Subject: New toy drone shaped like a jet fighter

Hello,

We sell radio-controlled toys and want a small quadcopter that looks like a delta-wing jet fighter, for children who are learning to fly. We expect to sell 60,000 a year. The aircraft with its battery should leave the factory at no more than 9 euros; the handset and charging lead are bought separately.

It has to fit our box tray, so no more than 280 mm long, 240 mm wide and 50 mm high, standing ready to fly. Keep it under 65 g, because it will hit people and furniture. When it flies sideways into a wall, the wall mustn't reach a turning propeller.

We want 6 minutes of flight on a charge. With the battery at its nominal voltage, it should still lift at least 1.3 times its own weight, so that it climbs briskly. It should hold its height by itself, and the child must see in the air which end is the front. It will be flown indoors and in gardens on calm, dry days, up to 30 m away.

Children land hard. It should take a landing shock of 150 g on its feet without damage.

It must work with our 2.4 GHz handset and our USB charging lead. The lead charges one 3.7 V lithium cell outside the aircraft, through a keyed two-pin plug with 2.8 mm between pins. Only a tool may open the battery compartment, and its fastener mustn't come away and get lost. The child must be able to switch the aircraft off without opening it.

Please send us a design with your reasons, and tell us plainly where it falls short.

Regards,
Product manager, flying toys

---

Heights are from the floor; x runs to the right wing and y to the nose, from the middle of the rotors.

**1. What the brief asks of each rotor**

I design for 56 g: motors 11.3 g, battery 12.5 g, body 17.9 g and about 14 g for the rest. That is 0.55 N, so each rotor carries 0.14 N in a hover and must reach 0.18 N for the 1.3 times lift. A motor with its sleeve and propeller weighs 3.7 g, so a 150 g landing loads each arm's end with 0.0037 x 150 x 9.81 = 5.4 N; I use 5.5 N.

**2. Four holes in a delta**

The rotors stand in a plus: nose and tail 52.5 mm from the middle, wings 46.2 mm. Each turns in a 47.6 mm duct through the body, with about 3.4 mm round the blade tips. At least 7 mm of body lies outside every duct, so a wall meets the body first.

The alternative is an X, with a pair on each side of the battery bay. At this size the leading edge pushes the rotors' middle about 17 mm aft, away from the nose's weight. Growing the jet to 280 x 240 mm nearly cures that, but adds over a fifth to the wing's area. The plus wins.

**3. A foam jet round a plastic skeleton**

A moulded plastic jet is too heavy. A 0.9 mm polypropylene skin over the wing's 198 cm² weighs 16 g before it has edges, feet or ducts. I use bead foam for the jet and carry motors, battery and board on a small frame inside it.

A solid body in light foam of 40 g a litre would give at most 49 g in flight. I choose a tougher grade of 150 g a litre, because this toy will crash. Solid, that body weighs 31 g and the aircraft 69 g: over the limit, with a lift of only 0.84 / 0.68 = 1.24 times the weight. So the underside is cored to a shell of about 3 mm, with spars through the main feet.

**4. Motors and propellers for 9 euros**

Brushless motors need three-phase controllers, and gears add four pairs to every toy. The price rules out both. I take brushed coreless motors, 7 x 16.7 mm, with the propeller pressed straight onto the 0.8 mm shaft.

- Speed: 3.7 V less 0.5 V sag and 2 A x 0.52 ohm leaves 2.2 V. At 19,000 rpm a volt that is 41,000 rpm; I count on 38,000 after losses in switches and leads.
- Torque: 0.5 mN m an ampere gives 1 mN m at 2 A, and 2.5 mN m at the 5 A start.
- Lift: about 0.21 N a rotor, estimated, against the 0.18 N needed.

Nose and tail turn clockwise and the wing rotors anticlockwise, so their torques cancel. Dots on blades and arms, one or two, show which propeller goes where. Slots in the sleeves and windows in the caps cool the motors; dry-weather use needs no seals.

**5. Battery under the board**

A hover takes about 14 W, so 6 minutes need 1.4 Wh. A 3.7 V, 500 mAh cell holds 1.85 Wh. It lies 2.5 mm aft of the middle, against the nose's weight. The height limit allows the board to sit over it, so the stack runs from the hatch at 15 mm to the spine at about 44 mm.

Four motors draw 8 A at full throttle; the plug is rated for 9 A. Plug and socket lie beside the cell on flying leads, and hang out of the bay to be parted. The hatch has two tabs and one captive M1.6 screw in a brass insert. The power switch works through a slot in it.

**6. A frame that takes the landing**

Tray, posts, arms and motor sleeves are one polypropylene moulding, which saves joints and screws. The wing is thinner than the spine, so the wing arms step down 6 mm. At the tray's side a wing arm sees 5.5 N x 29 mm = 160 N mm. Twin girders therefore cross the deck from each arm to the opposite one, and the flush hatch props the tray's walls apart.

The cover's wells stand on the frame's posts, so tightening the screws squeezes the foam by only 0.4 mm.

**7. Board, lamps and leads**

One 31 x 38 mm board carries controller, radio, gyroscope, motor switches and a barometer for holding height. A quarter-wave wire lies under the plastic cover for range. A green lamp at the nose, blue ones on the wings and a red one at the tail show the heading. Each motor's leads run in a channel under its arm to a keyed plug on the board.

**How the pieces are made**

- Foam body: moulded in a shut two-part tool; ducts and pockets open with draft. The nose is then primed and sprayed orange.
- Frame, top cover, motor caps, propellers: injection-moulded polypropylene. Windows and snap eyes open along the pull, so the caps need no slides.
- Hatch and switch knob: injection-moulded ABS; the hatch is then tapped.
- Board: four-layer FR4. Aerial: bent copper wire. Pads: die-cut soft foam.
- Bought: motors, battery, connectors, lamps, barometer, switch, screws, insert.

**Order of assembly**

1. Set the insert; push the motors into their sleeves, plug first; snap on the caps.
2. Press the leads into the arms. Screw down the finished board, plug in the motors, press on the knob.
3. Stick the barometer's pad into the body and lower the body over the frame.
4. Fit the cover with four screws.
5. Press on the propellers with an anvil under each sleeve.
6. Connect and lay in the battery; close the hatch.

For service, the propellers pull off from above, so the guards asked for below must be removable. Four cover screws free the body, which opens the way to board and motors.

**Against the brief**

- 280 x 240 x 50 mm: met, about 250 x 217 x 48 mm.
- Under 65 g: met by estimate, at 56 g with this foam (at most 49 g with a solid body in the light one); to be weighed.
- Walls kept off propellers: met. Fingers kept off them: missed. The outer rim of a wing duct is only level with the blades, so it doesn't stop fingers from above. Each duct needs a light guard that keeps a child's fingers off the blades; its shape, its fixing, its mass and the lift it costs have to be worked out. The weight, flight time and lift in this list are still without guards.
- 6 minutes: met by calculation, 1.4 of 1.85 Wh; to be tested.
- Lift of 1.3: estimated at 1.5 overall and 1.4 at the nose rotor, which carries more. The guards could use up the nose rotor's margin, 1.4 / 1.3 = 1.08; to be tested with them fitted.
- Height hold and 30 m range: to be tested once the firmware is written, which this design leaves out.
- Switch outside: met.
- Front visible: to be tested. The lamps shine into the ducts, so they may be hard to see from the side or in sunlight. The nose is therefore also sprayed bright orange, over a primer because paint doesn't hold on bare polypropylene, at the cost of two more steps.
- Handset: 2.4 GHz radio fitted; pairing to be tested, with firmware for your handset's protocol. Charging lead: one 3.7 V cell and a keyed plug at 2.8 mm, as asked; key, pin size, polarity and charging current have to be checked against your lead.
- Battery behind a tool, captive fastener: met.
- 150 g landing: missed so far. The wing motors' sleeves stand 5 mm off the floor and I estimate that they sink 2.0 mm, which leaves 3 mm; on feet 3 mm shorter they would just touch. But the sharp corners where the arms join the tray may reach the plastic's yield. They need a radius, whose size and place have to be worked out from the stress and the 0.3 mm gap to the foam. The battery presses on the hatch with 0.0125 x 150 x 9.81 = 18 N; the stress at the hatch's tabs and grip slots isn't worked out yet and has to be. Then the landing must be tested.
- 9 euros: not costed; parts, guards, painting and assembly must be priced before release. Brushed motors, direct drive, the one-piece frame and tools without slides serve it.
- 60,000 a year: not shown. Every plastic piece is moulded, which suits it; cavities, cycle times and assembly hours have to be worked out.

The weak spot is the foam neck beside the nose duct. A half-metre fall onto the nose may load it with about 2.7 MPa, against some 1.7 MPa that the foam bears; both are estimates. It must be filled or widened before release, and mass and lift worked out again, because filling it costs mass that I spend on lift.

The model that follows has neither the guards, the radius in the corners nor a stronger neck yet. Please hold its release until all three, and the sums still open above, are done.

design.py (build123d, millimetres) builds the pieces and their assembly, and ends with product, the parts list, where each made piece names the folder of its shop programs. Its other words: bodies: what moves as one, the first standing still; joins: how the copies of a body hold; joints: a tree, each at 0 in the pose drawn; holds_by: the pair that keeps a setting, or hand, or load; cables: drawn only; order: each copy with the way it comes from, and how far; show: about six seconds of the product at work; yearly: how many are made in a year; spec: the ratings, loads, sizes and flows of such a product; turn: leaves its place by turning; drives: what moves each axis; balances: it walks, flies, swims or balances; tolerances: datums, sizes and fits that matter, by piece. Part 1 of 2:

FILE: design.py
"""Jet-shaped foam toy quadcopter. x to the right wing, y to the nose, z up; the origin lies on the floor amid the rotors."""

import functools
import math

from build123d import *


# Rotors
NOSE_REACH = 52.5  # nose and tail rotors from the middle
WING_REACH = 46.2
WING_DROP = 6  # the wing rotors stand lower, in the thin wing
DUCT_D, DUCT_Z, DUCT_DRAFT = 47.6, 31, 1

# Foam body
WING_TOP = 35  # where the two upper wing faces would meet
WING_T = 6
ANHEDRAL = 5.5
RIM_DRAFT, FOAM_DRAFT = 1, 2
NOSE_APEX, NOSE_R = (0, 163.3), 6.2
NOSE_SIDE, NOSE_SIDE_R = (14.2, 131.5), 200
WING_ROOT, WING_ROOT_R = (36.3, 72), 20
WING_TIP, WING_TIP_R = (110.6, -40.8), 4.5
TAIL_TIP, TAIL_NOTCH, TAIL_R = (15.5, -96.6), (0, -88.2), 2
EDGE_R, UNDER_EDGE_R = 1.5, 1.2
SKIN_HALF_SPAN = 116
SPINE_ROWS = [  # y, half width, crown, fullness of the crown, length of the blend into the wing, lift of the underside
    (-100, 50, 37.7, 0.30, 0.40, 2.0),
    (-80, 46, 38.3, 0.30, 0.40, 1.5),
    (-60, 39, 39.0, 0.32, 0.42, 0.7),
    (-40, 37, 40.3, 0.36, 0.44, 0.0),
    (-20, 37, 41.7, 0.39, 0.44, 0.0),
    (0, 37, 43.0, 0.41, 0.44, 0.0),
    (20, 37, 43.8, 0.41, 0.44, 0.0),
    (40, 36, 44.2, 0.43, 0.41, 0.0),
    (60, 33, 44.4, 0.48, 0.32, 0.0),
    (80, 30, 44.7, 0.56, 0.20, -0.5),
    (100, 25, 44.8, 0.62, 0.14, -1.6),
    (120, 19, 43.4, 0.62, 0.14, -2.6),
    (140, 14, 39.8, 0.62, 0.14, -2.6),
    (160, 10, 35.2, 0.62, 0.14, -2.0),
]
BELLY_ROUND = 8
CANOPY_ROWS = [  # y, half width, crown
    (86, 10, 42.5),
    (94, 15.0, 45.8),
    (102, 16.5, 47.5),
    (110, 16.3, 48.0),
    (118, 14.8, 47.3),
    (126, 12.2, 45.0),
    (134, 8.2, 41.0),
    (142, 4, 36.5),
]
CANOPY_Z = 34  # its widest line, inside the nose
KEEL_Z = 16
KEEL_ROWS = [  # y, half width inside the wing, half width of the sole, height of the sole
    (-85, 29, 23, 30),
    (-40, 36, 25, KEEL_Z),
    (26, 36, 25, KEEL_Z),
    (66, 35, 24.5, 17.3),
    (110, 18, 9, 19.5),
    (146, 4, 1.5, 27.5),
]
KEEL_ROOT = 2  # how far the keel reaches into the wing
NOSE_FOOT_Y, MAIN_FOOT_AT = 109, (38, -33.5)
NOSE_FOOT_W, MAIN_FOOT_W = 6, 7.5
FOOT_R, FOOT_H, FOOT_RAKE, FOOT_EDGE_R = 7, 27, 8.5, 1.5  # so tall that the wing motors' sleeves stay clear in a hard landing
FIN_X0, FIN_W, FIN_TEETH = 58.5, 21, 4
FIN_TOOTH_Y, FIN_TOOTH_STEP, FIN_TOOTH_DEPTH = -77, 0.8, 3
FIN_FRONT = (-51, -40.5)  # inner and outer corner
FIN_RISE, FIN_SOLE, FIN_WAIST, FIN_EDGE_R = 2.2, 17.5, 23.6, 0.7
FIN_RIBS = [(64.3, -44.5, -70.5), (73.6, -39.5, -68)]  # x, front, rear
FIN_RIB_W, FIN_RIB_H, FIN_RIB_RAMP, FIN_RIB_BACK = 4, 6.2, 12, 2
GROOVE_W, GROOVE_DEPTH = 1, 0.5
ROOT_LINE_X, FIN_LINE_X = 35, 76.3
STRIPE_KNEE, STRIPE_GAP = (ROOT_LINE_X, 52.2), (38, 55)
FLAP_CORNER = (87.5, -32.5)
PANEL_LINES = [
    [(0, 140), (8.2, 138), (28, 81), (28.8, 57.7)],
    [(17.5, 67.8), STRIPE_KNEE, STRIPE_GAP],
    [(30.5, 76), STRIPE_GAP, (101.3, -36.8), (64, -10.3)],
    [STRIPE_KNEE, (93.5, -31.3)],
    [STRIPE_KNEE, (ROOT_LINE_X, -65)],
    [(FIN_LINE_X, -6.8), (FIN_LINE_X, -44)],
    [(29, -28), (FIN_LINE_X, -37), FLAP_CORNER, (102, -40.2), (15.5, -92.8), (0, -84.5)],
    [FLAP_CORNER, (FLAP_CORNER[0], -57)],
    [(15.5, -76.5), (62, -49)],
    [(28.5, -68.8), (28.5, -91)],
    [(45.3, -58.9), (45.3, -81)],
    [(13, 18), (14.5, 20), (16, 18), (17.5, 20), (19, 18), (20.5, 20), (22, 18), (23.5, 20), (31.5, 15)],
]
EDGE_NOTCH_AT, EDGE_NOTCH = (84.5, -2.7), (2.4, 12, 0.7)  # across the underside of each leading edge
PIP_D, PIP_H = 0.9, 0.3  # rivet-like, along the edges of wing and nose
PIP_ROWS = [  # first, last, count
    ((40.5, 57), (102.5, -33.5), 12),
    ((40.2, 48.4), (53.4, 29.4), 3),
    ((73, 1), (92.3, -26.8), 4),
    ((30, 72), (32, 64), 2),
    ((4, 146), (27, 89), 6),
]
FOAM_GAP = 0.3  # round the frame
BOARD_ROOM, BOARD_ROOM_TOP = (32.8, 44), 35
CHIMNEY_W, CHIMNEY_TOP, CHIMNEY_END = 12.4, 34, 0.6  # for the motors' leads; it ends this far past a lamp's back
HATCHWAY = (23, 44.6)  # under the cover
COVER_SQUEEZE = 0.4  # of the foam
OVERSHOOT = 13  # of a shape that the skin trims
FOAM_WALL, POCKET_R = 3, 1.5
CANOPY_SKIN = 1.1  # times the wall, for its sloping ends
FOOT_ROOT_RIM, FOOT_ROOT_L = 1.6, 20.4
SPAR_W = 4  # from the tail duct through each main foot to the wing's tip
BRIDGE_ANGLE, BRIDGE_W = 33, 14  # where a wing duct nears the leading edge
FIN_ROOT_Y = (-74, -71)  # inner and outer corner

# Screws for the cover and the board
SCREW_D, SCREW_L, SCREW_PILOT, SCREW_CLEAR = 1.4, 5, 1.05, 1.7
SCREW_HEAD_D, SCREW_HEAD_H = 2.7, 1.16
PILOT_DEPTH = 5

# Top cover
COVER_W, COVER_L, COVER_R, COVER_T = 28, 50.6, 2.5, 0.9
COVER_SCREWS = [(x, y) for y in (22, -22) for x in (10.6, -10.6)]
WELL_D, WELL_BOSS_D, WELL_FLOOR = 3, 4.9, 1.1
POST_TOP, POST_D, POST_CORE_D = 35.5, 3.4, 1.7

# Frame: tray
WALL, DRAFT, BOSS_DRAFT, LEAD_IN = 0.9, 0.5, 0.7, 0.4
TRAY_W, TRAY_L, TRAY_R, DECK_TOP, DECK_T = 34, 50, 2.5, 26, 0.75
DECK_UNDER = DECK_TOP - DECK_T
BAY_W, BAY_L, BAY_WALL = 21.5, 43.5, 0.8  # between flat walls, for a pack of up to 20.5 x 43
BAY_REAR = BAY_WALL - TRAY_L / 2
GUIDE, BULKHEAD = (24, 5), (17, 7.5)  # length and depth of the walls beside and before the battery
GIRDER_TOP, HAUNCH_H = 29.8, 3.4  # the collars' cheeks run on over the deck, from each arm to the opposite one
VENT, VENT_PITCH = (6.5, 13), (14, 22)  # in the deck over the battery
LEDGE_X, LEDGE_L, LEDGE_T = 12.7, 1.7, 0.9  # in the rear corners, for the hatch's tabs
STOP, STOP_YS = 0.8, (-19.5, 0)  # ribs on the side walls that the hatch shuts against
NAIL_NOTCH_X, NAIL_NOTCH = 9, (6, 1.6)  # in the front rim; it also clears the hatch's gate scar
STANDOFF_D, PEG_D = 3.2, 1.6
PLAY = 0.2  # round what passes through the deck

# Frame: arms and motor sleeves, at the height of the nose arm
ARM_W, ARM_H, ARM_CHAMFER = 4, 4.8, 0.5
CHANNEL_W = 1.8  # for the motor's leads
PINCH_GAP, PINCH_D, PINCH_FROM_ROTOR = 1.05, 1.1, (10.5, 19.5)  # pairs of ribs in the channel that grip the leads
COLLAR_WINDOW, FLOOR_WINDOW = 3.4, (4.4, 3.2)  # let the motor's plug through
CRANK_FROM, CRANK_TO = 30.5, 34
COLLAR_W, COLLAR_END = 6.2, 22  # its end, from the rotor's axis
RIB_END, RIB_FOOT = 9.3, 11.7  # the rib that hides the leads: its end from the rotor's axis, and its lower edge
SLEEVE_D, SLEEVE_FLOOR, SLEEVE_DRAFT, SLEEVE_CHAMFER = 9, 12.2, 0.8, 0.6
STUB_D, STUB_FOOT, STUB_HOLE_D = 5.2, 11, 3.4
SLOT_W, SLOT_TOP, SLOT_R, SHUT_OFF = 1.8, 18, 3.3, 3
CAP_H, CAP_HOLE_D, CAP_WINDOW_Z = 4.9, 3.6, 1.4
LUG_W, LUG_T, LUG_BELOW, LUG_ABOVE, LUG_PLAY = 2.7, 0.8, 3.8, 1.8, 0.05
EYE_W, EYE_BELOW = 1.1, 2.9  # the slot in a lug
NUB_W, NUB_PROUD, NUB_L = 0.8, 0.4, 2.7  # four on each sleeve, for the lugs to snap over
LAMP_RISE = (2.7, 4)  # over the collar: nose and tail, wings
LAMP_FROM_ROTOR = 27.8  # to the back of its flange
LAMP_PLAY = 0.1
MARK_D, MARK_H, MARK_PITCH = 0.6, 0.15, 1.2  # one dot on propellers A and on their arms, two for B
MARK_ON_ARM, MARK_ON_BLADE = 9, 4  # from the rotor's axis

# Coreless motor 7 x 16.7
MOTOR_D, MOTOR_L = 7, 16.7
MOTOR_PRESS, MOTOR_LAND, SEAT_DRAFT = 0.1, 2, 1  # the seats are straight for this length, and open out with draft beyond
MOTOR_TOP = DECK_TOP + CAP_H - WALL
SHAFT_D, SHAFT_OUT, SHAFT_PLAY = 0.8, 4.9, 0.06
BUSH_D, BUSH_OUT = 2.5, 0.6
CAN_T, END_CAP_H = 0.25, 2.2
MAGNET_D, MAGNET_L = 5, 10.5
WINDING_D, WINDING_T, WINDING_L, COMMUTATOR_D = 6.1, 0.35, 12.4, 1.4
MOTOR_LEAD_D, LEAD_UNDER = 0.6, 2  # they run this far under an arm's back
LEAD_EXIT, LEAD_SLANT = 1.2, 45  # they leave the end cap this far off the axis, slanting toward the arm

# Propeller
HUB_D, HUB_H, HUB_GAP = 3.9, 5.4, 1.6  # the dome's centre over the hub's foot; the foot over the motor
HUB_DRAFT = 1  # the dome is no wider than the hub
PROP_BORE, PROP_BORE_DEPTH = 0.75, 3.4  # the usual bore for a 0.8 shaft, tight from its lead-in to its end
PROP_BORE_BAND = 0.03  # each way: the tight bore alone holds the propeller on
BLADE_Z = 2.9
BLADE_EDGE = 0.65
BLADE_ROWS = [  # radius, width in plan, angle, thickness
    (1.0, 2.6, 27, 1.3),
    (3.5, 4.0, 29, 1.1),
    (6.0, 5.3, 27, 1.0),
    (8.5, 6.0, 24, 1.0),
    (11.0, 6.3, 21, 0.95),
    (13.5, 6.1, 18, 0.95),
    (16.0, 5.5, 15, 0.9),
    (18.0, 4.6, 13, 0.9),
    (19.4, 3.4, 12, 0.85),
    (20.1, 2.2, 11, 0.8),
    (20.4, 1.0, 11, 0.75),
]
PROP_ANGLES = {"nose": -13, "right": -70, "tail": -39, "left": -33}

# Lamp: T-1 LED, soldered into the board by its own legs
LAMP_D, LAMP_L, LAMP_FLANGE_D, LAMP_FLANGE_H, LAMP_PITCH, LAMP_LEG_W = 3, 5.2, 3.8, 1, 2.54, 0.5

# Flight board
BOARD_W, BOARD_L, BOARD_T, BOARD_R, BOARD_Z = 31, 38, 0.8, 1.5, 30.2
BOARD_TOP = BOARD_Z + BOARD_T
BOARD_SCREWS = [(12.8, -16.2), (-12.8, 9.8)]
BOARD_PEGS = [(13, 17), (-13, -17)]
BOARD_HOLE_D, PIN_TAIL = 1.8, 0.5
LAMP_PAD_IN, LAMP_PAD_HOLE = 1.3, 0.8  # from the board's edge
BAROMETER_AT, BAROMETER_SIZE, BAROMETER_PAD = (-13.5, -11.5), (2.5, 2, 0.95), (4, 6, 4)
AERIAL_AT, AERIAL_D, AERIAL_HOLE, AERIAL_RISE, AERIAL_RUN, AERIAL_R = (7.5, -10.5), 0.5, 0.7, 6.5, 25.5, 1.5  # a quarter wave at 2.4 GHz
PAD_R = 1

# Motor's plug and side-entry socket, keyed, 1.25 mm pitch
JACK_SIZE, JACK_PITCH, JACK_PIN_D, JACK_HOLE, JACK_PIN_BACK = (5.5, 4.25, 3.5), 1.25, 0.35, 0.55, 4.5
JACK_IN, JACK_ASIDE = 2.9, -4.3  # its mouth from the board's edge, and from the arm's line
JACK_NOSE, JACK_HEAD, JACK_KEY, JACK_GRIP = (2.8, 3.1, 2.4), (1.2, 4.2, 3), 0.6, 0.03

# Slide switch SS12D00 with a 5 mm lever, and its knob
SWITCH_AT = (13.7, 10.5)
SWITCH_SIZE, SWITCH_TRAVEL, SWITCH_PITCH, SWITCH_HOLE = (3.7, 8.5, 3.5), 2, 2.5, 0.9
LEVER_SIZE, LEVER_ROOT = (1.5, 2, 5), 0.95
KNOB_SIZE, KNOB_STEM, KNOB_GAP, KNOB_PRESS, KNOB_PROUD = (3.4, 3.9, 9.8), (2, 2.4), 0.5, 0.04, 0.8
KNOB_R, KNOB_PLAY = 0.5, 0.3
RUNNER, RUNNER_PLAY = (1.2, 11), (0.1, 0.15)  # the web that guides the knob; its play under the deck and over the hatch
KNOB_SPARE = 0.3  # past the lever's end, so that the deck sets how far the knob goes on

# Battery: an 802040 cell, 42 long with its protection board and 8.2 thick in its tape. It lies aft of the middle, against the weight of the nose
BATTERY_SIZE, BATTERY_BOARD, BATTERY_LEAD_D = (20, 42, 8.2), 4, 1.4
BATTERY_PAD = (16, 12, 1.5)
BATTERY_Y, BATTERY_Z = BAY_REAR + BAY_L / 2, DECK_UNDER - BATTERY_SIZE[2]

# Battery's plug and the socket on the board's flying lead, keyed, on 1 mm round pins; they lie beside the battery
LANE_X, PLUG_FACE_Y = -13.8, -11.3  # where the two meet
SOCKET_SIZE, SOCKET_WALL, SOCKET_DEPTH, PLUG_GRIP, PLUG_KEY = (3.8, 6.6, 7), 0.5, 4.3, 5, 0.9
SOCKET_PITCH, SOCKET_PIN_D = 2.8, 1
INLET_Y, INLET_HOLE = 16, 1.2  # where the flying lead is soldered into the board

# Battery hatch, flush in the tray's mouth
HATCH_T, HATCH_PLAY, HATCH_SWING, HATCH_SLIDE = 1, 0.1, 8, 2
TAB_X, TAB = 14.1, (2.4, 2.9, 1)
HATCH_RIB, HATCH_RIB_Y = (1.1, 28, 3), 2.5
GRIP_SLOTS, GRIP_SLOT, GRIP_PITCH, GRIP_Y = 3, (18, 2.4), 3.7, 13  # thumb grip and the battery's vents

# The hatch's captive M1.6 screw, with a neck between head and thread, and its brass insert
CAPTIVE_D, CAPTIVE_PITCH, CAPTIVE_L, CAPTIVE_THREAD, CAPTIVE_NECK_D, CAPTIVE_HEAD = 1.6, 0.35, 6, 2.2, 1.1, (3.2, 1.3)
RETAINER_H, TUBE_D, TUBE_BORE, TUBE_H = 1.1, 3.9, 1.8, 2.7  # the hatch is tapped this deep; the thread backs out into the tube
INSERT_D, INSERT_L, INSERT_BOSS_D, INSERT_CORE_D = 2.6, 3, 5.2, 3.2
HATCH_SCREW_AT = (0, (BAY_L + BAY_WALL) / 2)  # midway between the bulkhead and the front wall

CENTRED_UP = (Align.CENTER, Align.CENTER, Align.MIN)
CENTRED_DOWN = (Align.CENTER, Align.CENTER, Align.MAX)
ARMS = {"nose": (90, NOSE_REACH, 0), "right": (0, WING_REACH, WING_DROP), "tail": (270, NOSE_REACH, 0), "left": (180, WING_REACH, WING_DROP)}  # heading, reach, drop


def slope(angle):
    return math.tan(math.radians(angle))


def taper(height):
    """What draft adds to the radius of a boss or core pin."""
    return height * slope(BOSS_DRAFT)


def wing_z(x):
    return WING_TOP - abs(x) * slope(ANHEDRAL)


def wing_face():
    return Plane((0, 0, WING_TOP), x_dir=(1, 0, -slope(ANHEDRAL)), z_dir=(slope(ANHEDRAL), 0, 1))


def collar_top(drop):
    return DECK_TOP - drop / 2


def lamp_z(drop):
    return collar_top(drop) + LAMP_RISE[bool(drop)]


def arm_root(drop):
    """Where an arm leaves the tray."""
    return (TRAY_W if drop else TRAY_L) / 2


def board_edge(drop):
    return (BOARD_W if drop else BOARD_L) / 2


def marks(count, x, z):
    """The dots that tell a propeller's hand, in a row along x."""
    with BuildPart() as dots:
        with Locations((x, 0, z)):
            with GridLocations(MARK_PITCH, 0, count, 1):
                Cylinder(MARK_D / 2, 2 * MARK_H)
    return dots.part


# ---------------------------------------------------------------- foam body


@functools.cache
def skin():
    """Wing, spine and nose as one loft, wider than the plan."""
    with BuildPart() as body:
        for y, half, crown, full, blend, lift in SPINE_ROWS:
            top = lambda x: (x, wing_z(x))
            under = lambda x: (x, wing_z(x) - WING_T + lift)
            with BuildSketch(Plane.XZ.offset(-y)):
                with BuildLine():
                    Bezier((0, crown), (half * full, crown), top(half * (1 - blend)), top(half))
                    Polyline(top(half), top(SKIN_HALF_SPAN), under(SKIN_HALF_SPAN), under(BELLY_ROUND))
                    mirror(about=Plane.YZ)
                    Bezier(under(BELLY_ROUND), under(0), under(-BELLY_ROUND))
                make_face()
        loft()
    return body.part


def skin_z(x, y):
    return max(point.Z for point, _ in skin().find_intersection_points(Axis((x, y, 0), (0, 0, 1))))


def sunk_skin(depth):
    return Pos(0, 0, -depth) * skin()


@functools.cache
def under_skin(depth):
    """All that lies deeper than this under the upper face."""
    with BuildPart() as room:
        for y, half, crown, full, blend, _ in SPINE_ROWS:
            flank = math.atan2(2 * (crown - wing_z(half)), half * (2 - blend - full))
            inward = depth * math.tan(flank / 2)
            top = lambda x: (x - inward, wing_z(x - inward) - depth)
            with BuildSketch(Plane.XZ.offset(-y)):
                with BuildLine():
                    Bezier((0, crown - depth), (half * full - inward, crown - depth), top(half * (1 - blend)), top(half))
                    Polyline(top(half), top(SKIN_HALF_SPAN + inward), (SKIN_HALF_SPAN, 0))
                    mirror(about=Plane.YZ)
                    Line((-SKIN_HALF_SPAN, 0), (SKIN_HALF_SPAN, 0))
                make_face()
        loft()
        add(canopy(CANOPY_ROWS[:-1], CANOPY_SKIN * depth))
    return room.part


def plan():
    corners = [(NOSE_APEX, NOSE_R), (NOSE_SIDE, NOSE_SIDE_R), (WING_ROOT, WING_ROOT_R), (WING_TIP, WING_TIP_R), (TAIL_TIP, TAIL_R), (TAIL_NOTCH, TAIL_R)]
    right = [at for at, _ in corners]
    with BuildSketch(Plane.XY.offset(KEEL_Z)) as outline:
        Polygon(*[(-x, y) for x, y in right[1:-1]], *right[::-1], align=None)
        for at, radius in corners:
            fillet([v for v in outline.vertices() if math.dist((abs(v.X), v.Y), at) < 0.01], radius)
    return outline.sketch


def wing():
    """The delta plate with its spine, and the edge rounded all round."""
    with BuildPart() as plate:
        extrude(plan(), amount=WING_TOP, taper=RIM_DRAFT)
        add(skin(), mode=Mode.INTERSECT)
        for way, radius in ((1, EDGE_R), (-1, UNDER_EDGE_R)):
            rim = [e for f in plate.faces() if abs(f.normal_at().Z) < 0.1 for e in f.edges()]
            fillet([e for f in plate.faces() if way * f.normal_at().Z > 0.5 for e in f.edges() if e in rim], radius)
    return plate.part


def canopy(rows=CANOPY_ROWS, inset=0.0):
    with BuildPart() as blister:
        for y, half, crown in rows:
            with BuildSketch(Plane.XZ.offset(-y)):
                with BuildLine():
                    arch = EllipticalCenterArc((0, CANOPY_Z), half - inset, crown - inset - CANOPY_Z, arc_size=180)
                    Line(arch @ 1, arch @ 0)
                make_face()
        loft()
    return blister.part


def keel():
    with BuildPart() as belly:
        for y, upper, lower, sole in KEEL_ROWS:
            root = max(wing_z(upper) - WING_T, sole) + KEEL_ROOT
            with BuildSketch(Plane.XZ.offset(-y)):
                Polygon((-lower, sole), (lower, sole), (upper, root), (0, WING_TOP - KEEL_ROOT), (-upper, root), align=None)
        loft(ruled=True)
        with Locations((0, MAIN_FOOT_AT[1], KEEL_Z)):  # the spar keeps the keel's depth out to the feet
            Box(2 * MAIN_FOOT_AT[0], SPAR_W + FOAM_WALL, FOOT_H - KEEL_Z, align=CENTRED_UP)
    return belly.part


def foot(width):
    """A leg that ends in half a wheel."""
    rake = math.radians(FOOT_RAKE)
    touch = (FOOT_R * math.cos(rake), FOOT_R * (1 - math.sin(rake)))
    with BuildPart() as leg:
        with BuildSketch(Plane.YZ):
            with BuildLine():
                ThreePointArc((-touch[0], touch[1]), (0, 0), touch)
                top = touch[0] + (FOOT_H - touch[1]) * slope(FOOT_RAKE)
                Polyline(touch, (top, FOOT_H), (-top, FOOT_H), (-touch[0], touch[1]))
            make_face()
        extrude(amount=width, both=True)
        with BuildSketch(Plane.XZ):
            Trapezoid(width + 2 * (FOOT_H + 2) * slope(FOAM_DRAFT), FOOT_H + 2, 90 - FOAM_DRAFT, rotation=180, align=(Align.CENTER, Align.MAX))
        extrude(amount=FOOT_H, both=True, mode=Mode.INTERSECT)
        fillet([e for e in leg.edges() if e.center().Z < FOOT_H - 1 and abs(e.center().X) > 1], FOOT_EDGE_R)
    return leg.part


def fin_block():
    """The right one: a pod with a saw-tooth end, and two ribs on top."""
    pitch = FIN_W / FIN_TEETH
    teeth = [(FIN_X0 + k * pitch / 2, FIN_TOOTH_Y + k * FIN_TOOTH_STEP / 2 + FIN_TOOTH_DEPTH * (k % 2 == 0)) for k in range(2 * FIN_TEETH + 1)]
    with BuildPart() as block:
        with BuildSketch(Plane.XY.offset(FIN_WAIST)) as outline:
            Polygon(*teeth, (FIN_X0 + FIN_W, FIN_FRONT[1]), (FIN_X0, FIN_FRONT[0]), align=None)
        extrude(outline.sketch, amount=FIN_RIB_H + FIN_RISE + 1, taper=FOAM_DRAFT)
        extrude(outline.sketch, amount=FIN_SOLE - FIN_WAIST, taper=FOAM_DRAFT)
        split(bisect_by=wing_face().offset(FIN_RISE), keep=Keep.BOTTOM)
        fillet(block.faces().sort_by(Axis.Z)[-1].edges(), FIN_EDGE_R)
        for x, front, rear in FIN_RIBS:
            add(fin_rib(x, front, rear))
    return block.part


def fin_rib(x, front, rear):
    base, top = wing_z(x) - KEEL_ROOT / 2, wing_z(x) + FIN_RIB_H
    with BuildPart() as rib:
        with BuildSketch(Plane.YZ.offset(x)) as side:
            Polygon((rear, base), (front + KEEL_ROOT, base), (front - FIN_RIB_RAMP, top), (rear + FIN_RIB_BACK, top), align=None)
            fillet(side.vertices().group_by(Axis.Y)[-1].sort_by(Axis.X)[-1], FIN_RIB_RAMP)
            fillet(side.vertices().group_by(Axis.Y)[-1].sort_by(Axis.X)[0], FIN_RIB_BACK)
        extrude(amount=FIN_RIB_W, both=True)
        with BuildSketch(Plane.XZ):
            with Locations((x, base)):
                Trapezoid(FIN_RIB_W, 2 * FIN_RIB_H, 90 - FOAM_DRAFT, align=(Align.CENTER, Align.MIN))
        extrude(amount=-2 * rear, mode=Mode.INTERSECT)
        fillet([e for e in rib.edges() if e.center().Z > base + 0.1 and abs(e.center().X - x) > 1], FIN_EDGE_R)
    return rib.part


def panel_grooves():
    with BuildPart() as cutter:
        with BuildSketch(Plane.XY.offset(wing_z(WING_TIP[0]) - WING_T / 2)):
            for line in PANEL_LINES:
                for a, b in zip(line, line[1:]):
                    SlotCenterPoint((Vector(a) + Vector(b)) / 2, b, GROOVE_W)
            mirror(about=Plane.YZ)
        extrude(amount=WING_TOP)
        add(sunk_skin(GROOVE_DEPTH), mode=Mode.SUBTRACT)
    return [s for s in cutter.solids() if s.bounding_box().max.Z > WING_TOP + WING_T]


def pips():
    spots = [Vector(a) + (Vector(b) - Vector(a)) * (k / (count - 1)) for a, b, count in PIP_ROWS for k in range(count)]
    with BuildPart() as row:
        with Locations(*[(side * p.X, p.Y, skin_z(p.X, p.Y) - PIP_H) for p in spots for side in (1, -1)]):
            Cylinder(PIP_D / 2, 2 * PIP_H, align=CENTRED_UP)
        chamfer([e for f in row.faces().filter_by(Plane.XY) if f.normal_at().Z > 0 for e in f.edges()], PIP_H / 2)
    return row.part


def edge_notches():
    x, y = EDGE_NOTCH_AT
    sweep_angle = math.degrees(math.atan2(WING_TIP[1] - WING_ROOT[1], WING_TIP[0] - WING_ROOT[0]))
    with BuildPart() as notches:
        with BuildSketch(Plane.XY.offset(wing_z(x) - WING_T + EDGE_NOTCH[2])):
            with Locations((x, y)):
                Rectangle(*EDGE_NOTCH[:2], rotation=sweep_angle)
        extrude(amount=-2 * EDGE_NOTCH[2], taper=-30)
        mirror(about=Plane.YZ)
    return notches.part


def cover_outline(grow=0.0):
    with BuildSketch(Plane.XY.offset(POST_TOP)) as outline:
        RectangleRounded(COVER_W + 2 * grow, COVER_L + 2 * grow, COVER_R + grow)
    return outline.sketch


def cover_recess():
    with BuildPart() as recess:
        extrude(cover_outline(FOAM_GAP / 2), amount=OVERSHOOT, taper=-FOAM_DRAFT)
        add(sunk_skin(COVER_T - COVER_SQUEEZE), mode=Mode.SUBTRACT)
    return recess.part


@functools.cache
def foam_openings():
    """The four ducts, and the room for the frame, which goes in from below."""
    below, above = KEEL_Z - KEEL_ROOT, WING_TOP + OVERSHOOT
    with BuildPart() as room:
        for heading, reach, _ in ARMS.values():
            with Locations(Rot(0, 0, heading) * Pos(reach, 0, below)):
                Cone(DUCT_D / 2 + (DUCT_Z - below) * slope(DUCT_DRAFT), DUCT_D / 2 - (above - DUCT_Z) * slope(DUCT_DRAFT), above - below, align=CENTRED_UP)
        for size, top in (((TRAY_W + 2 * FOAM_GAP, TRAY_L + 2 * FOAM_GAP), DECK_TOP), (BOARD_ROOM, BOARD_ROOM_TOP)):
            with BuildSketch(Plane.XY.offset(top)):
                RectangleRounded(*size, TRAY_R)
            extrude(amount=below - top, taper=-DUCT_DRAFT)
        with BuildSketch(Plane.XY.offset(above)):
            Rectangle(*HATCHWAY)
        extrude(amount=below - above, taper=-DUCT_DRAFT)
        with Locations(*[(x, y, DECK_UNDER) for x, y in COVER_SCREWS]):
            Cone(WELL_BOSS_D / 2 + 2 * FOAM_GAP, WELL_BOSS_D / 2 + FOAM_GAP / 2, above - DECK_UNDER, align=CENTRED_UP)
        for heading, reach, drop in ARMS.values():
            shoulder, lamp = lamp_z(drop) + FOAM_GAP, LAMP_FLANGE_D / 2 + LAMP_PLAY
            half = COLLAR_W / 2 + FOAM_GAP
            with BuildSketch(Plane.YZ.rotated((0, 0, heading)).offset(board_edge(drop))):
                with BuildLine():
                    flare = half + (shoulder - below) * slope(DUCT_DRAFT)
                    Polyline((-lamp, shoulder), (-half, shoulder), (-flare, below), (flare, below), (half, shoulder), (lamp, shoulder))
                    ThreePointArc((lamp, shoulder), (0, lamp_z(drop) + lamp), (-lamp, shoulder))
                make_face()
            extrude(amount=reach - arm_root(drop))
            with BuildSketch(Plane.XY.rotated((0, 0, heading)).offset(CHIMNEY_TOP)):
                with Locations((reach - LAMP_FROM_ROTOR + CHIMNEY_END, 0)):
                    Rectangle(reach - LAMP_FROM_ROTOR, CHIMNEY_W, align=(Align.MAX, Align.CENTER))
            extrude(amount=below - CHIMNEY_TOP, taper=-DUCT_DRAFT)
    return room.part


def fin_outline(inset):
    """The right fin block in plan, without its teeth."""
    with BuildSketch() as outline:
        Polygon((FIN_X0, FIN_ROOT_Y[0]), (FIN_X0 + FIN_W, FIN_ROOT_Y[1]), (FIN_X0 + FIN_W, FIN_FRONT[1]), (FIN_X0, FIN_FRONT[0]), align=None)
        offset(amount=-inset, kind=Kind.INTERSECTION)
    return outline.sketch


def foam_pockets():
    """Between the rim, the walls round the ducts, the frame's room and the fin blocks, the spars, and the ribs under the root lines and the nose."""
    with BuildPart() as pockets:
        with BuildSketch(Plane.XY.offset(KEEL_Z - KEEL_ROOT)):
            add(plan())
            offset(amount=-FOAM_WALL)
            with BuildSketch(mode=Mode.SUBTRACT):
                with Locations(*[Rot(0, 0, heading) * Pos(reach, 0) for heading, reach, _ in ARMS.values()]):
                    Circle(DUCT_D / 2 + FOAM_WALL)
                with Locations((0, NOSE_FOOT_Y)):
                    Rectangle(NOSE_FOOT_W + FOOT_ROOT_RIM, FOOT_ROOT_L)
                    Rectangle(DUCT_D, FOAM_WALL)
                    Rectangle(FOAM_WALL, NOSE_FOOT_Y - NOSE_REACH, align=(Align.CENTER, Align.MAX))
                with Locations(MAIN_FOOT_AT):
                    Rectangle(MAIN_FOOT_W + FOOT_ROOT_RIM, FOOT_ROOT_L)
                with Locations((0, MAIN_FOOT_AT[1])):
                    Rectangle(WING_TIP[0], SPAR_W, align=(Align.MIN, Align.CENTER))
                with Locations((ROOT_LINE_X, 0)):
                    Rectangle(FOAM_WALL, -2 * TAIL_TIP[1])
                with Locations(Pos(WING_REACH, 0) * Rot(0, 0, BRIDGE_ANGLE) * Pos(DUCT_D / 2, 0)):
                    Rectangle(2 * BRIDGE_W, BRIDGE_W)
                with Locations((0, TAIL_NOTCH[1])):
                    Rectangle(FOAM_WALL, DUCT_D)
                add(fin_outline(FOAM_GAP / 2))
                mirror(about=Plane.YZ)
            offset(amount=-POCKET_R)
            offset(amount=POCKET_R)
        extrude(amount=WING_TOP, taper=BOSS_DRAFT)
        add(under_skin(FOAM_WALL), mode=Mode.INTERSECT)
        with BuildSketch(Plane.XY.offset(DECK_TOP)):  # the wall round the board, which stands on the deck
            RectangleRounded(BOARD_ROOM[0] + 2 * FOAM_WALL, TRAY_L + 2 * FOAM_WALL, TRAY_R + FOAM_WALL)
            Rectangle(WING_REACH, CHIMNEY_W + 2 * FOAM_WALL)
        extrude(amount=WING_TOP, taper=-BOSS_DRAFT, mode=Mode.SUBTRACT)
    return pockets.part


def fin_pocket(wall):
    with BuildPart() as pocket:
        with BuildSketch(Plane.XY.offset(KEEL_Z)) as outline:
            add(fin_outline(wall))
            fillet(outline.vertices(), POCKET_R)
        extrude(amount=WING_TOP, taper=BOSS_DRAFT)
        split(bisect_by=wing_face().offset(FIN_RISE - wall), keep=Keep.BOTTOM)
        mirror(about=Plane.YZ)
    return pocket.part


@functools.cache
def make_foam_body():
    with BuildPart() as body:
        add(wing())
        add(canopy())
        add(panel_grooves(), mode=Mode.SUBTRACT)
        add(cover_recess(), mode=Mode.SUBTRACT)
        add(keel())
        with Locations((0, NOSE_FOOT_Y)):
            add(foot(NOSE_FOOT_W))
        with Locations(MAIN_FOOT_AT, (-MAIN_FOOT_AT[0], MAIN_FOOT_AT[1])):
            add(foot(MAIN_FOOT_W))
        add(fin := fin_block())
        mirror(fin, about=Plane.YZ)
        add(pips())
        add(edge_notches(), mode=Mode.SUBTRACT)
        add(foam_openings(), mode=Mode.SUBTRACT)
        add([foam_pockets(), fin_pocket(FOAM_WALL)], mode=Mode.SUBTRACT)
    return body.part


# ---------------------------------------------------------------- cover, frame, hatch


def make_top_cover():
    """A curved lid, flush with the spine. Its four wells stand on the frame's posts before the foam is crushed."""
    with BuildPart() as cover:
        extrude(cover_outline(), amount=OVERSHOOT)
        add(sunk_skin(COVER_T), mode=Mode.SUBTRACT)
        with Locations(*[(x, y, POST_TOP) for x, y in COVER_SCREWS]):
            Cone(WELL_BOSS_D / 2, WELL_BOSS_D / 2 + taper(OVERSHOOT), OVERSHOOT, align=CENTRED_UP)
        add(skin(), mode=Mode.INTERSECT)
        add(cover_wells(), mode=Mode.SUBTRACT)
    return cover.part


def cover_wells():
    with BuildPart() as wells:
        with Locations(*[(x, y, POST_TOP + WELL_FLOOR) for x, y in COVER_SCREWS]):
            Cone(WELL_D / 2, WELL_D / 2 + taper(OVERSHOOT), OVERSHOOT, align=CENTRED_UP)
            Cylinder(SCREW_CLEAR / 2, WELL_FLOOR, align=CENTRED_DOWN)
    return wells.part


def arm_stations(reach, drop):
    """Along an arm: distance from the middle, and the height of its back."""
    crank = [(CRANK_FROM, collar_top(drop)), (CRANK_TO, DECK_TOP - drop)] if drop else []
    return [(reach - COLLAR_END - COLLAR_W / 2, collar_top(drop)), *crank, (reach - MOTOR_D / 2, DECK_TOP - drop)]


def nub():
    """On a sleeve whose top is z = 0. The lug's bar rides over its chamfer and catches under its square end."""
    with BuildPart() as catch:
        with BuildSketch():
            with Locations((SLEEVE_D / 2 + NUB_PROUD, 0)):
                Rectangle(NUB_PROUD + WALL / 2, NUB_W, align=(Align.MAX, Align.CENTER))
        extrude(amount=-NUB_L, taper=BOSS_DRAFT)
        chamfer(catch.edges().group_by(Axis.Z)[-1].sort_by(Axis.X)[-1], NUB_PROUD + LUG_PLAY)
    return catch.part


def arm(reach, drop):
    """Along +x: collar, beam, rib and motor sleeve, all solid."""
    top, root = DECK_TOP - drop, arm_root(drop) - WALL / 2
    half, lean = ARM_W / 2, slope(DRAFT)
    with BuildPart() as beam:
        for x, back in arm_stations(reach, drop):
            with BuildSketch(Plane.YZ.offset(x)):
                side = [(half - (ARM_H - ARM_CHAMFER) * lean, back - ARM_H), (half, back - ARM_CHAMFER), (half - ARM_CHAMFER, back)]
                Polygon(*side, *[(-y, z) for y, z in side[::-1]], align=None)
        loft(ruled=True)
        with BuildSketch(Plane.XY.offset(collar_top(drop))) as collar:
            with Locations((root, 0)):
                Rectangle(reach - COLLAR_END - root, COLLAR_W, align=(Align.MIN, Align.CENTER))
            fillet(collar.vertices().group_by(Axis.X)[-1], COLLAR_W / 2 - 0.5)
        extrude(amount=KEEL_Z - collar_top(drop), taper=DRAFT)
        with BuildSketch(Plane.XY.offset(top - ARM_H)):
            with Locations((reach - RIB_END, 0)):
                Rectangle(RIB_END, ARM_W - 2 * (ARM_H - ARM_CHAMFER) * lean, align=(Align.MIN, Align.CENTER))
        extrude(amount=RIB_FOOT + ARM_H - DECK_TOP, taper=DRAFT)
        with BuildSketch(Plane.XZ.shift_origin((reach, 0, -drop))):
            low = SLEEVE_D / 2 - (DECK_TOP - SLEEVE_FLOOR) * slope(SLEEVE_DRAFT)
            stub = [(0, STUB_FOOT), (STUB_D / 2, STUB_FOOT), (STUB_D / 2 + taper(SLEEVE_FLOOR - STUB_FOOT), SLEEVE_FLOOR)]
            Polygon(*stub, (low - SLEEVE_CHAMFER, SLEEVE_FLOOR), (low, SLEEVE_FLOOR + SLEEVE_CHAMFER), (SLEEVE_D / 2, DECK_TOP), (0, DECK_TOP), align=None)
        revolve(axis=Axis((reach, 0, 0), (0, 0, 1)))
        with Locations((reach, 0, top)):
            with PolarLocations(0, 4, 45):
                add(nub())
        add(marks(2 if drop else 1, reach - MARK_ON_ARM, top))
    return beam.part


def girders(reach, drop):
    """Along +x: a collar's two cheeks, which rise beside the lamp and run over the deck to the middle."""
    root, foot, cheek = arm_root(drop), reach - DUCT_D / 2, COLLAR_W / 2 - WALL / 2
    with BuildPart() as pair:
        for start, end, base in ((0, root, DECK_TOP), (root - WALL / 2, foot, collar_top(drop))):
            with BuildSketch(Plane.YZ.offset(start)):
                with Locations((cheek, base), (-cheek, base)):
                    Trapezoid(WALL - 2 * (base - collar_top(drop)) * slope(DRAFT), GIRDER_TOP - base, 90 - DRAFT, align=(Align.CENTER, Align.MIN))
            extrude(amount=end - start)
        split(bisect_by=Plane((root, 0, GIRDER_TOP), z_dir=(GIRDER_TOP - collar_top(drop), 0, foot - root)), keep=Keep.BOTTOM)
    return pair.part


def pinch_ribs(reach, drop):
    """They hang in an arm's channel, and narrow toward its mouth to lead the wires in."""
    with BuildPart() as ribs:
        for away in PINCH_FROM_ROTOR:
            back = collar_top(drop) if reach - away < CRANK_FROM else DECK_TOP - drop
            with Locations((reach - away, 0, back - WALL)):
                with GridLocations(0, PINCH_GAP + PINCH_D, 1, 2):
                    Cone(PINCH_D / 2 - taper(ARM_H), PINCH_D / 2, ARM_H - WALL - LEAD_IN, align=CENTRED_DOWN)
        chamfer([e for f in ribs.faces().filter_by(Plane.XY) if f.normal_at().Z < 0 for e in f.edges()], LEAD_IN / 2)
    return ribs.part


def sleeve_bore(reach, drop):
    """The motor's seat, with a lead-in and a ledge."""
    r, ledge = (MOTOR_D - MOTOR_PRESS) / 2, MOTOR_TOP - MOTOR_L
    with BuildPart() as bore:
        with BuildSketch(Plane.XZ.shift_origin((reach, 0, -drop))):
            mouth = r + (DECK_TOP - LEAD_IN - ledge - MOTOR_LAND) * slope(SEAT_DRAFT)
            seat = [(r, ledge), (r, ledge + MOTOR_LAND), (mouth, DECK_TOP - LEAD_IN), (mouth + LEAD_IN / 4, DECK_TOP)]
            Polygon((0, STUB_FOOT), (STUB_HOLE_D / 2, STUB_FOOT), (STUB_HOLE_D / 2 + taper(ledge - STUB_FOOT), ledge), *seat, (0, DECK_TOP), align=None)
        revolve(axis=Axis((reach, 0, 0), (0, 0, 1)))
    return bore.part


def arm_hollows(reach, drop):
    """Open downward: the leads' way from the motor's foot to the collar and up through it, and the sleeve's cooling slots."""
    stations, floor = arm_stations(reach, drop), STUB_FOOT - drop - 1
    with BuildPart() as hollow:
        for x, back in [stations[0], *[(x - WALL / 2, back) for x, back in stations[1:-1]], stations[-1]]:
            with BuildSketch(Plane.YZ.offset(x)):
                roof, flare = back - WALL, CHANNEL_W / 2 - (back - WALL - floor) * slope(DRAFT)
                Polygon((-CHANNEL_W / 2, floor), (CHANNEL_W / 2, floor), (flare, roof), (-flare, roof), align=None)
        loft(ruled=True)
        split(bisect_by=Plane((reach - SLEEVE_D / 2 - 0.05, 0, DECK_TOP - drop), z_dir=(1, 0, slope(DRAFT))), keep=Keep.BOTTOM)
        with BuildSketch(Plane.XY.offset(collar_top(drop) - WALL)) as collar:
            with Locations((arm_root(drop), 0)):
                Rectangle(reach - COLLAR_END - arm_root(drop) - WALL, COLLAR_W - 2 * WALL, align=(Align.MIN, Align.CENTER))
            fillet(collar.vertices().group_by(Axis.X)[-1], COLLAR_W / 2 - WALL - 0.5)
        extrude(amount=KEEL_Z - collar_top(drop), taper=-DRAFT)
        with Locations((arm_root(drop), 0, collar_top(drop))):
            Box(COLLAR_WINDOW, COLLAR_W - 2 * WALL, WALL, align=(Align.MIN, Align.CENTER, Align.MAX))
        with BuildSketch(Plane.XY.offset(MOTOR_TOP - MOTOR_L - drop)):  # through the ledge
            with Locations((reach - WALL, 0)):
                Rectangle(SLEEVE_D / 2, CHANNEL_W - 0.2, align=(Align.MAX, Align.CENTER))
                RectangleRounded(*FLOOR_WINDOW, LEAD_IN)
        extrude(amount=floor - MOTOR_TOP + MOTOR_L + drop, taper=-DRAFT)
        with Locations((reach, 0, SLOT_TOP - drop)):
            with PolarLocations(0, 3, -90, 270):
                add(slot_blade(floor - SLOT_TOP + drop))
    return hollow.part


def slot_blade(length):
    """A slot in the wall round a motor, from its closed end along z. It leans inward, for the mould to shut on."""
    with BuildPart() as blade:
        for z in (0, length):
            lean = abs(z) * slope(SHUT_OFF)
            with BuildSketch(Plane.XY.offset(z)):
                with Locations((SLOT_R - lean, 0)):
                    Rectangle(SLEEVE_D / 2 - SLOT_R + 0.3 + 2 * lean, SLOT_W + lean / 2, align=(Align.MIN, Align.CENTER))
        loft()
    return blade.part


def tray_mouth(z, inset=0.0):
    """The inside of the tray's walls at a height."""
    grow = (DECK_UNDER - z) * slope(DRAFT) - BAY_WALL - inset
    with BuildSketch(Plane.XY.offset(z)) as outline:
        RectangleRounded(TRAY_W + 2 * grow, TRAY_L + 2 * grow, TRAY_R + grow)
    return outline.sketch


def rear_corners(z, grow=0.0):
    """In plan: what the ledges take of the tray's mouth."""
    with BuildSketch(Plane.XY.offset(z)) as corners:
        with Locations((LEDGE_X - grow, BAY_REAR + LEDGE_L + grow)):
            Rectangle(TRAY_W / 2 - LEDGE_X, 2 * LEDGE_L, align=(Align.MIN, Align.MAX))
        mirror(about=Plane.YZ)
    return corners.sketch


def deck_windows():
    """Over the ledges, so that the mould can form their backs."""
    with BuildPart() as windows:
        with BuildSketch(Plane.XY.offset(DECK_TOP)):
            add(tray_mouth(DECK_UNDER))
            add(rear_corners(0, PLAY), mode=Mode.INTERSECT)
        extrude(amount=KEEL_Z - HATCH_T + LEDGE_T - DECK_TOP, taper=DRAFT)
    return windows.part


def pilot_hole(depth):
    """For a screw that comes from above; its mouth is z = 0."""
    with BuildPart() as hole:
        Cone((SCREW_PILOT - taper(depth)) / 2, (SCREW_PILOT + taper(depth)) / 2, depth, align=CENTRED_DOWN)
    return hole.part


def pilot_holes():
    with BuildPart() as holes:
        with Locations(*[(x, y, POST_TOP) for x, y in COVER_SCREWS]):
            add(pilot_hole(PILOT_DEPTH))
        with Locations(*[(x, y, BOARD_Z) for x, y in BOARD_SCREWS]):
            add(pilot_hole(BOARD_Z - DECK_UNDER))
        depth = DECK_TOP - KEEL_Z - TUBE_H - INSERT_L - 2 * BAY_WALL
        with Locations((*HATCH_SCREW_AT, DECK_TOP)):  # cores the insert's boss
            Cone(INSERT_CORE_D / 2 - taper(depth), INSERT_CORE_D / 2, depth, align=CENTRED_DOWN)
    return holes.part


def post_cores():
    depth = POST_TOP - PILOT_DEPTH - WALL - DECK_UNDER
    with BuildPart() as cores:
        with Locations(*[(x, y, DECK_UNDER) for x, y in COVER_SCREWS]):
            Cone(POST_CORE_D / 2, POST_CORE_D / 2 - taper(depth), depth, align=CENTRED_UP)
    return cores.part

@functools.cache
def make_frame():
    """One moulding: battery bay under a girdered deck, posts for the cover, and four arms with their motor sleeves."""
    rim, boss = KEEL_Z - HATCH_T, KEEL_Z + TUBE_H
    with BuildPart() as frame:
        with BuildSketch(Plane.XY.offset(DECK_TOP)):
            RectangleRounded(TRAY_W, TRAY_L, TRAY_R)
        extrude(amount=rim - DECK_TOP, taper=DRAFT)
        extrude(tray_mouth(DECK_UNDER), amount=rim - DECK_UNDER, taper=-DRAFT, mode=Mode.SUBTRACT)
        with BuildPart():  # the deck's windows leave ledges of these
            extrude(rear_corners(rim), amount=DECK_UNDER - rim, dir=(0, 0, 1))
            extrude(tray_mouth(rim, -WALL / 2), amount=DECK_UNDER - rim, mode=Mode.INTERSECT)
        with BuildSketch(Plane.XY.offset(DECK_UNDER)):  # flat walls beside the battery
            with Locations((0, BATTERY_Y)):
                with GridLocations(BAY_W + BAY_WALL, 0, 2, 1):
                    Rectangle(BAY_WALL, GUIDE[0])
        extrude(amount=-GUIDE[1], taper=DRAFT)
        with BuildSketch(Plane.XY.offset(DECK_UNDER)):  # and before it
            with Locations((0, BAY_REAR + BAY_L + BAY_WALL / 2)):
                Rectangle(BULKHEAD[0], BAY_WALL)
        extrude(amount=-BULKHEAD[1], taper=DRAFT)
        with BuildSketch(Plane.XY.offset(DECK_UNDER)):  # haunches under the wings' girders
            lane = (TRAY_W - BAY_W) / 2 - BAY_WALL
            with GridLocations(BAY_W + BAY_WALL + lane, COLLAR_W - WALL, 2, 2):
                Rectangle(lane, BAY_WALL)
        extrude(amount=-HAUNCH_H, taper=DRAFT)
        with BuildSketch(Plane.XY.offset(DECK_UNDER)):  # the hatch's stops
            with Locations(*[(side * (TRAY_W / 2 - BAY_WALL), y) for y in STOP_YS for side in (1, -1)]):
                Rectangle(1.5 * STOP, WALL)
        extrude(amount=KEEL_Z - DECK_UNDER, taper=DRAFT)
        with Locations((NAIL_NOTCH_X, TRAY_L / 2, rim)):
            Box(NAIL_NOTCH[0], 2 * WALL, NAIL_NOTCH[1], align=CENTRED_UP, mode=Mode.SUBTRACT)
        with Locations((*HATCH_SCREW_AT, boss)):
            Cone(INSERT_BOSS_D / 2 - taper(DECK_UNDER - boss), INSERT_BOSS_D / 2, DECK_UNDER - boss, align=CENTRED_UP)
            Cone(INSERT_D / 2, INSERT_D / 2 - taper(INSERT_L + BAY_WALL), INSERT_L + BAY_WALL, align=CENTRED_UP, mode=Mode.SUBTRACT)
        for spots, d, top in ((COVER_SCREWS, POST_D, POST_TOP), (BOARD_SCREWS, STANDOFF_D, BOARD_Z), (BOARD_PEGS, PEG_D, BOARD_Z)):
            with Locations(*[(x, y, DECK_TOP) for x, y in spots]):
                Cone(d / 2 + taper(top - DECK_TOP), d / 2, top - DECK_TOP, align=CENTRED_UP)
        for heading, reach, drop in ARMS.values():
            with Locations(Rot(0, 0, heading)):
                add(arm(reach, drop))
                add(sleeve_bore(reach, drop), mode=Mode.SUBTRACT)
                add(arm_hollows(reach, drop), mode=Mode.SUBTRACT)
                add(girders(reach, drop))
                add(pinch_ribs(reach, drop))
        with BuildSketch(Plane.XY.offset(DECK_TOP)):  # for the knob, the flying lead's socket and the battery's heat
            with Locations(SWITCH_AT):
                RectangleRounded(KNOB_SIZE[0] + 2 * KNOB_PLAY, KNOB_SIZE[1] + SWITCH_TRAVEL + 2 * KNOB_PLAY, KNOB_R)
            with Locations((LANE_X, INLET_Y)):
                RectangleRounded(SOCKET_SIZE[0] + 2 * PLAY, SOCKET_SIZE[1] + 2 * PLAY, LEAD_IN)
            with GridLocations(*VENT_PITCH, 2, 2):
                RectangleRounded(*VENT, TRAY_R / 2)
        extrude(amount=-DECK_T, mode=Mode.SUBTRACT)
        add([deck_windows(), pilot_holes(), post_cores()], mode=Mode.SUBTRACT)
    return frame.part


def cap_windows():
    with BuildPart() as windows:
        with Locations((0, 0, CAP_WINDOW_Z)):
            with PolarLocations(0, 4):
                add(slot_blade(CAP_H - CAP_WINDOW_Z + 1))
    return windows.part


def cap_bore():
    r, roof = (MOTOR_D - MOTOR_PRESS) / 2, CAP_H - WALL
    with BuildPart() as bore:
        with BuildSketch(Plane.XZ):
            Polygon((0, 0), (r + LEAD_IN / 2, 0), (r + 0.03, LEAD_IN), (r, roof - MOTOR_LAND), (r, roof), (CAP_HOLE_D / 2, roof), (CAP_HOLE_D / 2, CAP_H), (0, CAP_H), align=None)
        revolve(axis=Axis.Z)
    return bore.part


def lug_eyes():
    """Open upward and outward, so that the mould needs no slide."""
    with BuildPart() as eyes:
        with BuildSketch(Plane.XY.offset(-EYE_BELOW)):
            with PolarLocations(SLEEVE_D / 2 - LUG_PLAY, 4, 45):
                Rectangle(2 * LUG_T, EYE_W, align=(Align.MIN, Align.CENTER))
        extrude(amount=EYE_BELOW + CAP_H, taper=-DRAFT)
    return eyes.part


def make_motor_cap():
    """Pushed over the motor's top. Four lugs centre it on the sleeve, snap over its nubs and hold the motor in."""
    with BuildPart() as cap:
        Cone(SLEEVE_D / 2, SLEEVE_D / 2 - taper(CAP_H), CAP_H, align=CENTRED_UP)
        fillet(cap.edges().group_by(Axis.Z)[-1], SLEEVE_CHAMFER)
        inner = SLEEVE_D / 2 + LUG_PLAY
        with BuildPart(mode=Mode.PRIVATE) as lug:
            with BuildSketch():
                with Locations((inner + LUG_T / 2, 0)):
                    Rectangle(LUG_T, LUG_W)
            extrude(amount=-LUG_BELOW, taper=DRAFT)
            chamfer(lug.edges().group_by(Axis.Z)[0].sort_by(Axis.X)[0], NUB_PROUD / 2)
            with BuildSketch():
                with Locations((inner + LUG_T, 0)):
                    Rectangle(LUG_T + WALL / 2, LUG_W, align=(Align.MAX, Align.CENTER))
            extrude(amount=LUG_ABOVE, taper=2 * DRAFT)
            chamfer(lug.edges().group_by(Axis.Z)[-1].sort_by(Axis.X)[-1], LUG_T)
        with PolarLocations(0, 4, 45):
            add(lug.part)
        add([cap_bore(), cap_windows(), lug_eyes()], mode=Mode.SUBTRACT)
    return cap.part


def make_battery_hatch():
    """Its two tabs go over the ledges, then it swings up flush into the tray and props the walls apart. The screw is driven once
    through the tapped end of the tube, and stays there by its neck. The ends of the slot stop the switch knob. The inner face is z = 0."""
    with BuildPart() as hatch:
        with BuildSketch():
            add(tray_mouth(KEEL_Z, HATCH_PLAY))
            add(rear_corners(0, PLAY), mode=Mode.SUBTRACT)
            with Locations(SWITCH_AT):
                RectangleRounded(KNOB_STEM[0] + 2 * KNOB_PLAY, KNOB_STEM[1] + SWITCH_TRAVEL + 2 * KNOB_PLAY, KNOB_R, mode=Mode.SUBTRACT)
            with Locations((0, BATTERY_Y + GRIP_Y), (0, BATTERY_Y - GRIP_Y)):
                with GridLocations(0, GRIP_PITCH, 1, GRIP_SLOTS):
                    SlotOverall(*GRIP_SLOT, mode=Mode.SUBTRACT)
        extrude(amount=-HATCH_T)
        chamfer(hatch.faces().sort_by(Axis.Z)[0].outer_wire().edges(), LEAD_IN / 2)
        with BuildSketch():
            with Locations((0, BAY_REAR + LEAD_IN + TAB[1] / 2)):
                with GridLocations(2 * TAB_X, 0, 2, 1):
                    RectangleRounded(*TAB[:2], LEAD_IN)
        extrude(amount=TAB[2])
        with BuildSketch():
            with Locations((0, HATCH_RIB_Y)):
                with GridLocations(BAY_W + HATCH_RIB[0], 0, 2, 1):
                    SlotOverall(HATCH_RIB[1], HATCH_RIB[0], rotation=90)
        extrude(amount=HATCH_RIB[2], taper=DRAFT)
        with Locations(HATCH_SCREW_AT):
            Cone(TUBE_D / 2, TUBE_D / 2 - taper(TUBE_H), TUBE_H, align=CENTRED_UP)
        with Locations((*HATCH_SCREW_AT, TUBE_H)):
            CounterBoreHole(CAPTIVE_D / 2, TUBE_BORE / 2, TUBE_H + HATCH_T - RETAINER_H)
    return hatch.part


def make_switch_knob():
    """Carries the switch's lever down through the hatch, which keeps it on. Its web runs between deck and hatch, so that
    a finger can't cock the switch's slider. Its mouth is z = 0."""
    mouth = BOARD_Z - SWITCH_SIZE[2] - KNOB_GAP
    length = mouth - (KEEL_Z - HATCH_T - KNOB_PROUD)
    with BuildPart() as knob:
        with BuildSketch():
            RectangleRounded(*KNOB_SIZE[:2], KNOB_R)
        extrude(amount=-KNOB_SIZE[2], taper=DRAFT)
        with BuildSketch(Plane.XY.offset(-KNOB_SIZE[2])):
            RectangleRounded(*KNOB_STEM, KNOB_R)
        extrude(amount=KNOB_SIZE[2] - length, taper=DRAFT)
        fillet(knob.faces().sort_by(Axis.Z)[0].edges(), 0.3)
        with BuildSketch(Plane.XY.offset(DECK_UNDER - RUNNER_PLAY[0] - mouth)):
            SlotOverall(RUNNER[1], RUNNER[0], rotation=90)
        extrude(amount=KEEL_Z + sum(RUNNER_PLAY) - DECK_UNDER, taper=DRAFT)
        fillet([e for e in knob.edges(Select.NEW) if e.length > KNOB_SIZE[1]], RUNNER[0] / 4)
        Box(LEVER_SIZE[0] - KNOB_PRESS, LEVER_SIZE[1] - KNOB_PRESS, LEVER_SIZE[2] - KNOB_GAP + KNOB_SPARE, align=CENTRED_DOWN, mode=Mode.SUBTRACT)
        chamfer(knob.faces().sort_by(Axis.Z)[-1].inner_wires()[0].edges(), 0.3)
    return knob.part


# ---------------------------------------------------------------- propellers


def propeller(hand):
    """hand 1 lifts when it turns anticlockwise seen from above, -1 clockwise. The hub's foot is z = 0."""
    with BuildPart() as blade:
        for radius, width, angle, thick in BLADE_ROWS:
            half, rise, edge = width / 2, hand * width / 2 * slope(angle), BLADE_EDGE / 2
            with BuildSketch(Plane.YZ.offset(radius)):
                with BuildLine():  # a round back over a nearly flat face
                    back = Bezier((-half, BLADE_Z - rise + edge), (hand * half / 4, BLADE_Z + hand * rise / 4 + 1.6 * (thick - BLADE_EDGE) + edge), (half, BLADE_Z + rise + edge))
                    face = Bezier((-half, BLADE_Z - rise - edge), (0, BLADE_Z - 0.4 * (thick - BLADE_EDGE) - edge), (half, BLADE_Z + rise - edge))
                    Line(back @ 0, face @ 0)
                    Line(back @ 1, face @ 1)
                make_face()
        loft()
    with BuildPart() as prop:
        with BuildSketch(Plane.XZ):  # the hub is widest at the blades
            foot, dome = (HUB_D / 2 - height * slope(HUB_DRAFT) for height in (BLADE_Z, HUB_H - BLADE_Z))
            with BuildLine():
                Polyline((0, HUB_H + dome), (0, 0), (foot - LEAD_IN, 0), (foot, LEAD_IN), (HUB_D / 2, BLADE_Z), (dome, HUB_H))
                CenterArc((0, HUB_H), dome, 0, 90)
            make_face()
        revolve(axis=Axis.Z)
        back = max(point.Z for point, _ in blade.part.find_intersection_points(Axis((MARK_ON_BLADE, 0, 0), (0, 0, 1))))
        with PolarLocations(0, 2):
            add(blade.part)
            add(marks(2 if hand > 0 else 1, MARK_ON_BLADE, back))
        with BuildSketch(Plane.XZ):
            bore = PROP_BORE / 2
            Polygon((0, 0), (bore + LEAD_IN, 0), (bore, LEAD_IN), (bore, PROP_BORE_DEPTH), (0, PROP_BORE_DEPTH), align=None)
        revolve(axis=Axis.Z, mode=Mode.SUBTRACT)
    return prop.part


def make_propeller_a():
    return propeller(-1)


def make_propeller_b():
    return propeller(1)


# ---------------------------------------------------------------- board and what is on it


def turned(name, out, left):
    """A place on the board, given along and across an arm's line."""
    return tuple(round(v, 3) for v in Vector(out, left).rotate(Axis.Z, ARMS[name][0]))[:2]


def lamp_pins(name):
    """Cathode, then anode."""
    return [turned(name, board_edge(ARMS[name][2]) - LAMP_PAD_IN, side * LAMP_PITCH / 2) for side in (-1, 1)]


def jack_pins(name):
    """Plus, then minus."""
    return [turned(name, board_edge(ARMS[name][2]) - JACK_IN - JACK_PIN_BACK, JACK_ASIDE + side * JACK_PITCH / 2) for side in (-1, 1)]


def switch_pins():
    return [(SWITCH_AT[0], SWITCH_AT[1] + k * SWITCH_PITCH) for k in (-1, 0, 1)]


def inlet_holes():
    """Plus, then minus."""
    return [(LANE_X, INLET_Y + k * SOCKET_PITCH / 2) for k in (-1, 1)]


def make_flight_board():
    holes = [(BOARD_SCREWS, BOARD_HOLE_D), (switch_pins(), SWITCH_HOLE), (inlet_holes(), INLET_HOLE), ([AERIAL_AT], AERIAL_HOLE)]
    holes += [(pins(name), d) for name in ARMS for pins, d in ((jack_pins, JACK_HOLE), (lamp_pins, LAMP_PAD_HOLE))]
    with BuildPart() as board:
        with BuildSketch():
            RectangleRounded(BOARD_W, BOARD_L, BOARD_R)
            for spots, d in holes:
                with Locations(*spots):
                    Circle(d / 2, mode=Mode.SUBTRACT)
        extrude(amount=BOARD_T)
    return board.part


def make_aerial():
    """Stands in the board, whose top is z = 0, and bends forward under the cover."""
    with BuildPart() as aerial:
        with BuildLine():
            FilletPolyline((0, 0, -BOARD_T - PIN_TAIL), (0, 0, AERIAL_RISE), (0, AERIAL_RUN, AERIAL_RISE), radius=AERIAL_R)
        with BuildSketch(Plane.XY.offset(-BOARD_T - PIN_TAIL)):
            Circle(AERIAL_D / 2)
        sweep()
    return aerial.part


def soft_pad(width, length, thickness):
    with BuildPart() as pad:
        with BuildSketch():
            RectangleRounded(width, length, PAD_R)
        extrude(amount=thickness)
    return pad.part


def make_barometer_pad():
    return soft_pad(*BAROMETER_PAD)


def make_battery_pad():
    return soft_pad(*BATTERY_PAD)


# ---------------------------------------------------------------- bought parts


def make_motor_can():
    """Drawn steel can with the tube that holds the two sintered bushes. Its front face is z = 0."""
    r, tube = MOTOR_D / 2, -MAGNET_L - 1
    with BuildPart() as can:
        with BuildSketch(Plane.XZ) as section:
            bore = (SHAFT_D + SHAFT_PLAY) / 2
            Polygon((bore, BUSH_OUT), (bore, tube), (BUSH_D / 2, tube), (BUSH_D / 2, -2 * CAN_T), (r - CAN_T, -2 * CAN_T), (r - CAN_T, -MOTOR_L), (r, -MOTOR_L), (r, 0), (BUSH_D / 2, 0), (BUSH_D / 2, BUSH_OUT), align=None)
            fillet(section.vertices().group_by(Axis.X)[-1].sort_by(Axis.Y)[-1], 0.4)
        revolve(axis=Axis.Z)
    return can.part


def make_motor_magnet():
    with BuildPart() as magnet:
        with BuildSketch(Plane.XY.offset(-1)):
            Circle(MAGNET_D / 2)
            Circle(BUSH_D / 2, mode=Mode.SUBTRACT)
        extrude(amount=-MAGNET_L)
    return magnet.part


def make_motor_end_cap():
    """Carries the brushes and the leads."""
    with BuildPart() as cap:
        with Locations((0, 0, -MOTOR_L)):
            Cylinder(MOTOR_D / 2 - CAN_T, END_CAP_H, align=CENTRED_UP)
        with Locations((0, 0, END_CAP_H - MOTOR_L)):
            Hole(COMMUTATOR_D / 2 + 0.2, END_CAP_H - 0.7)
    return cap.part
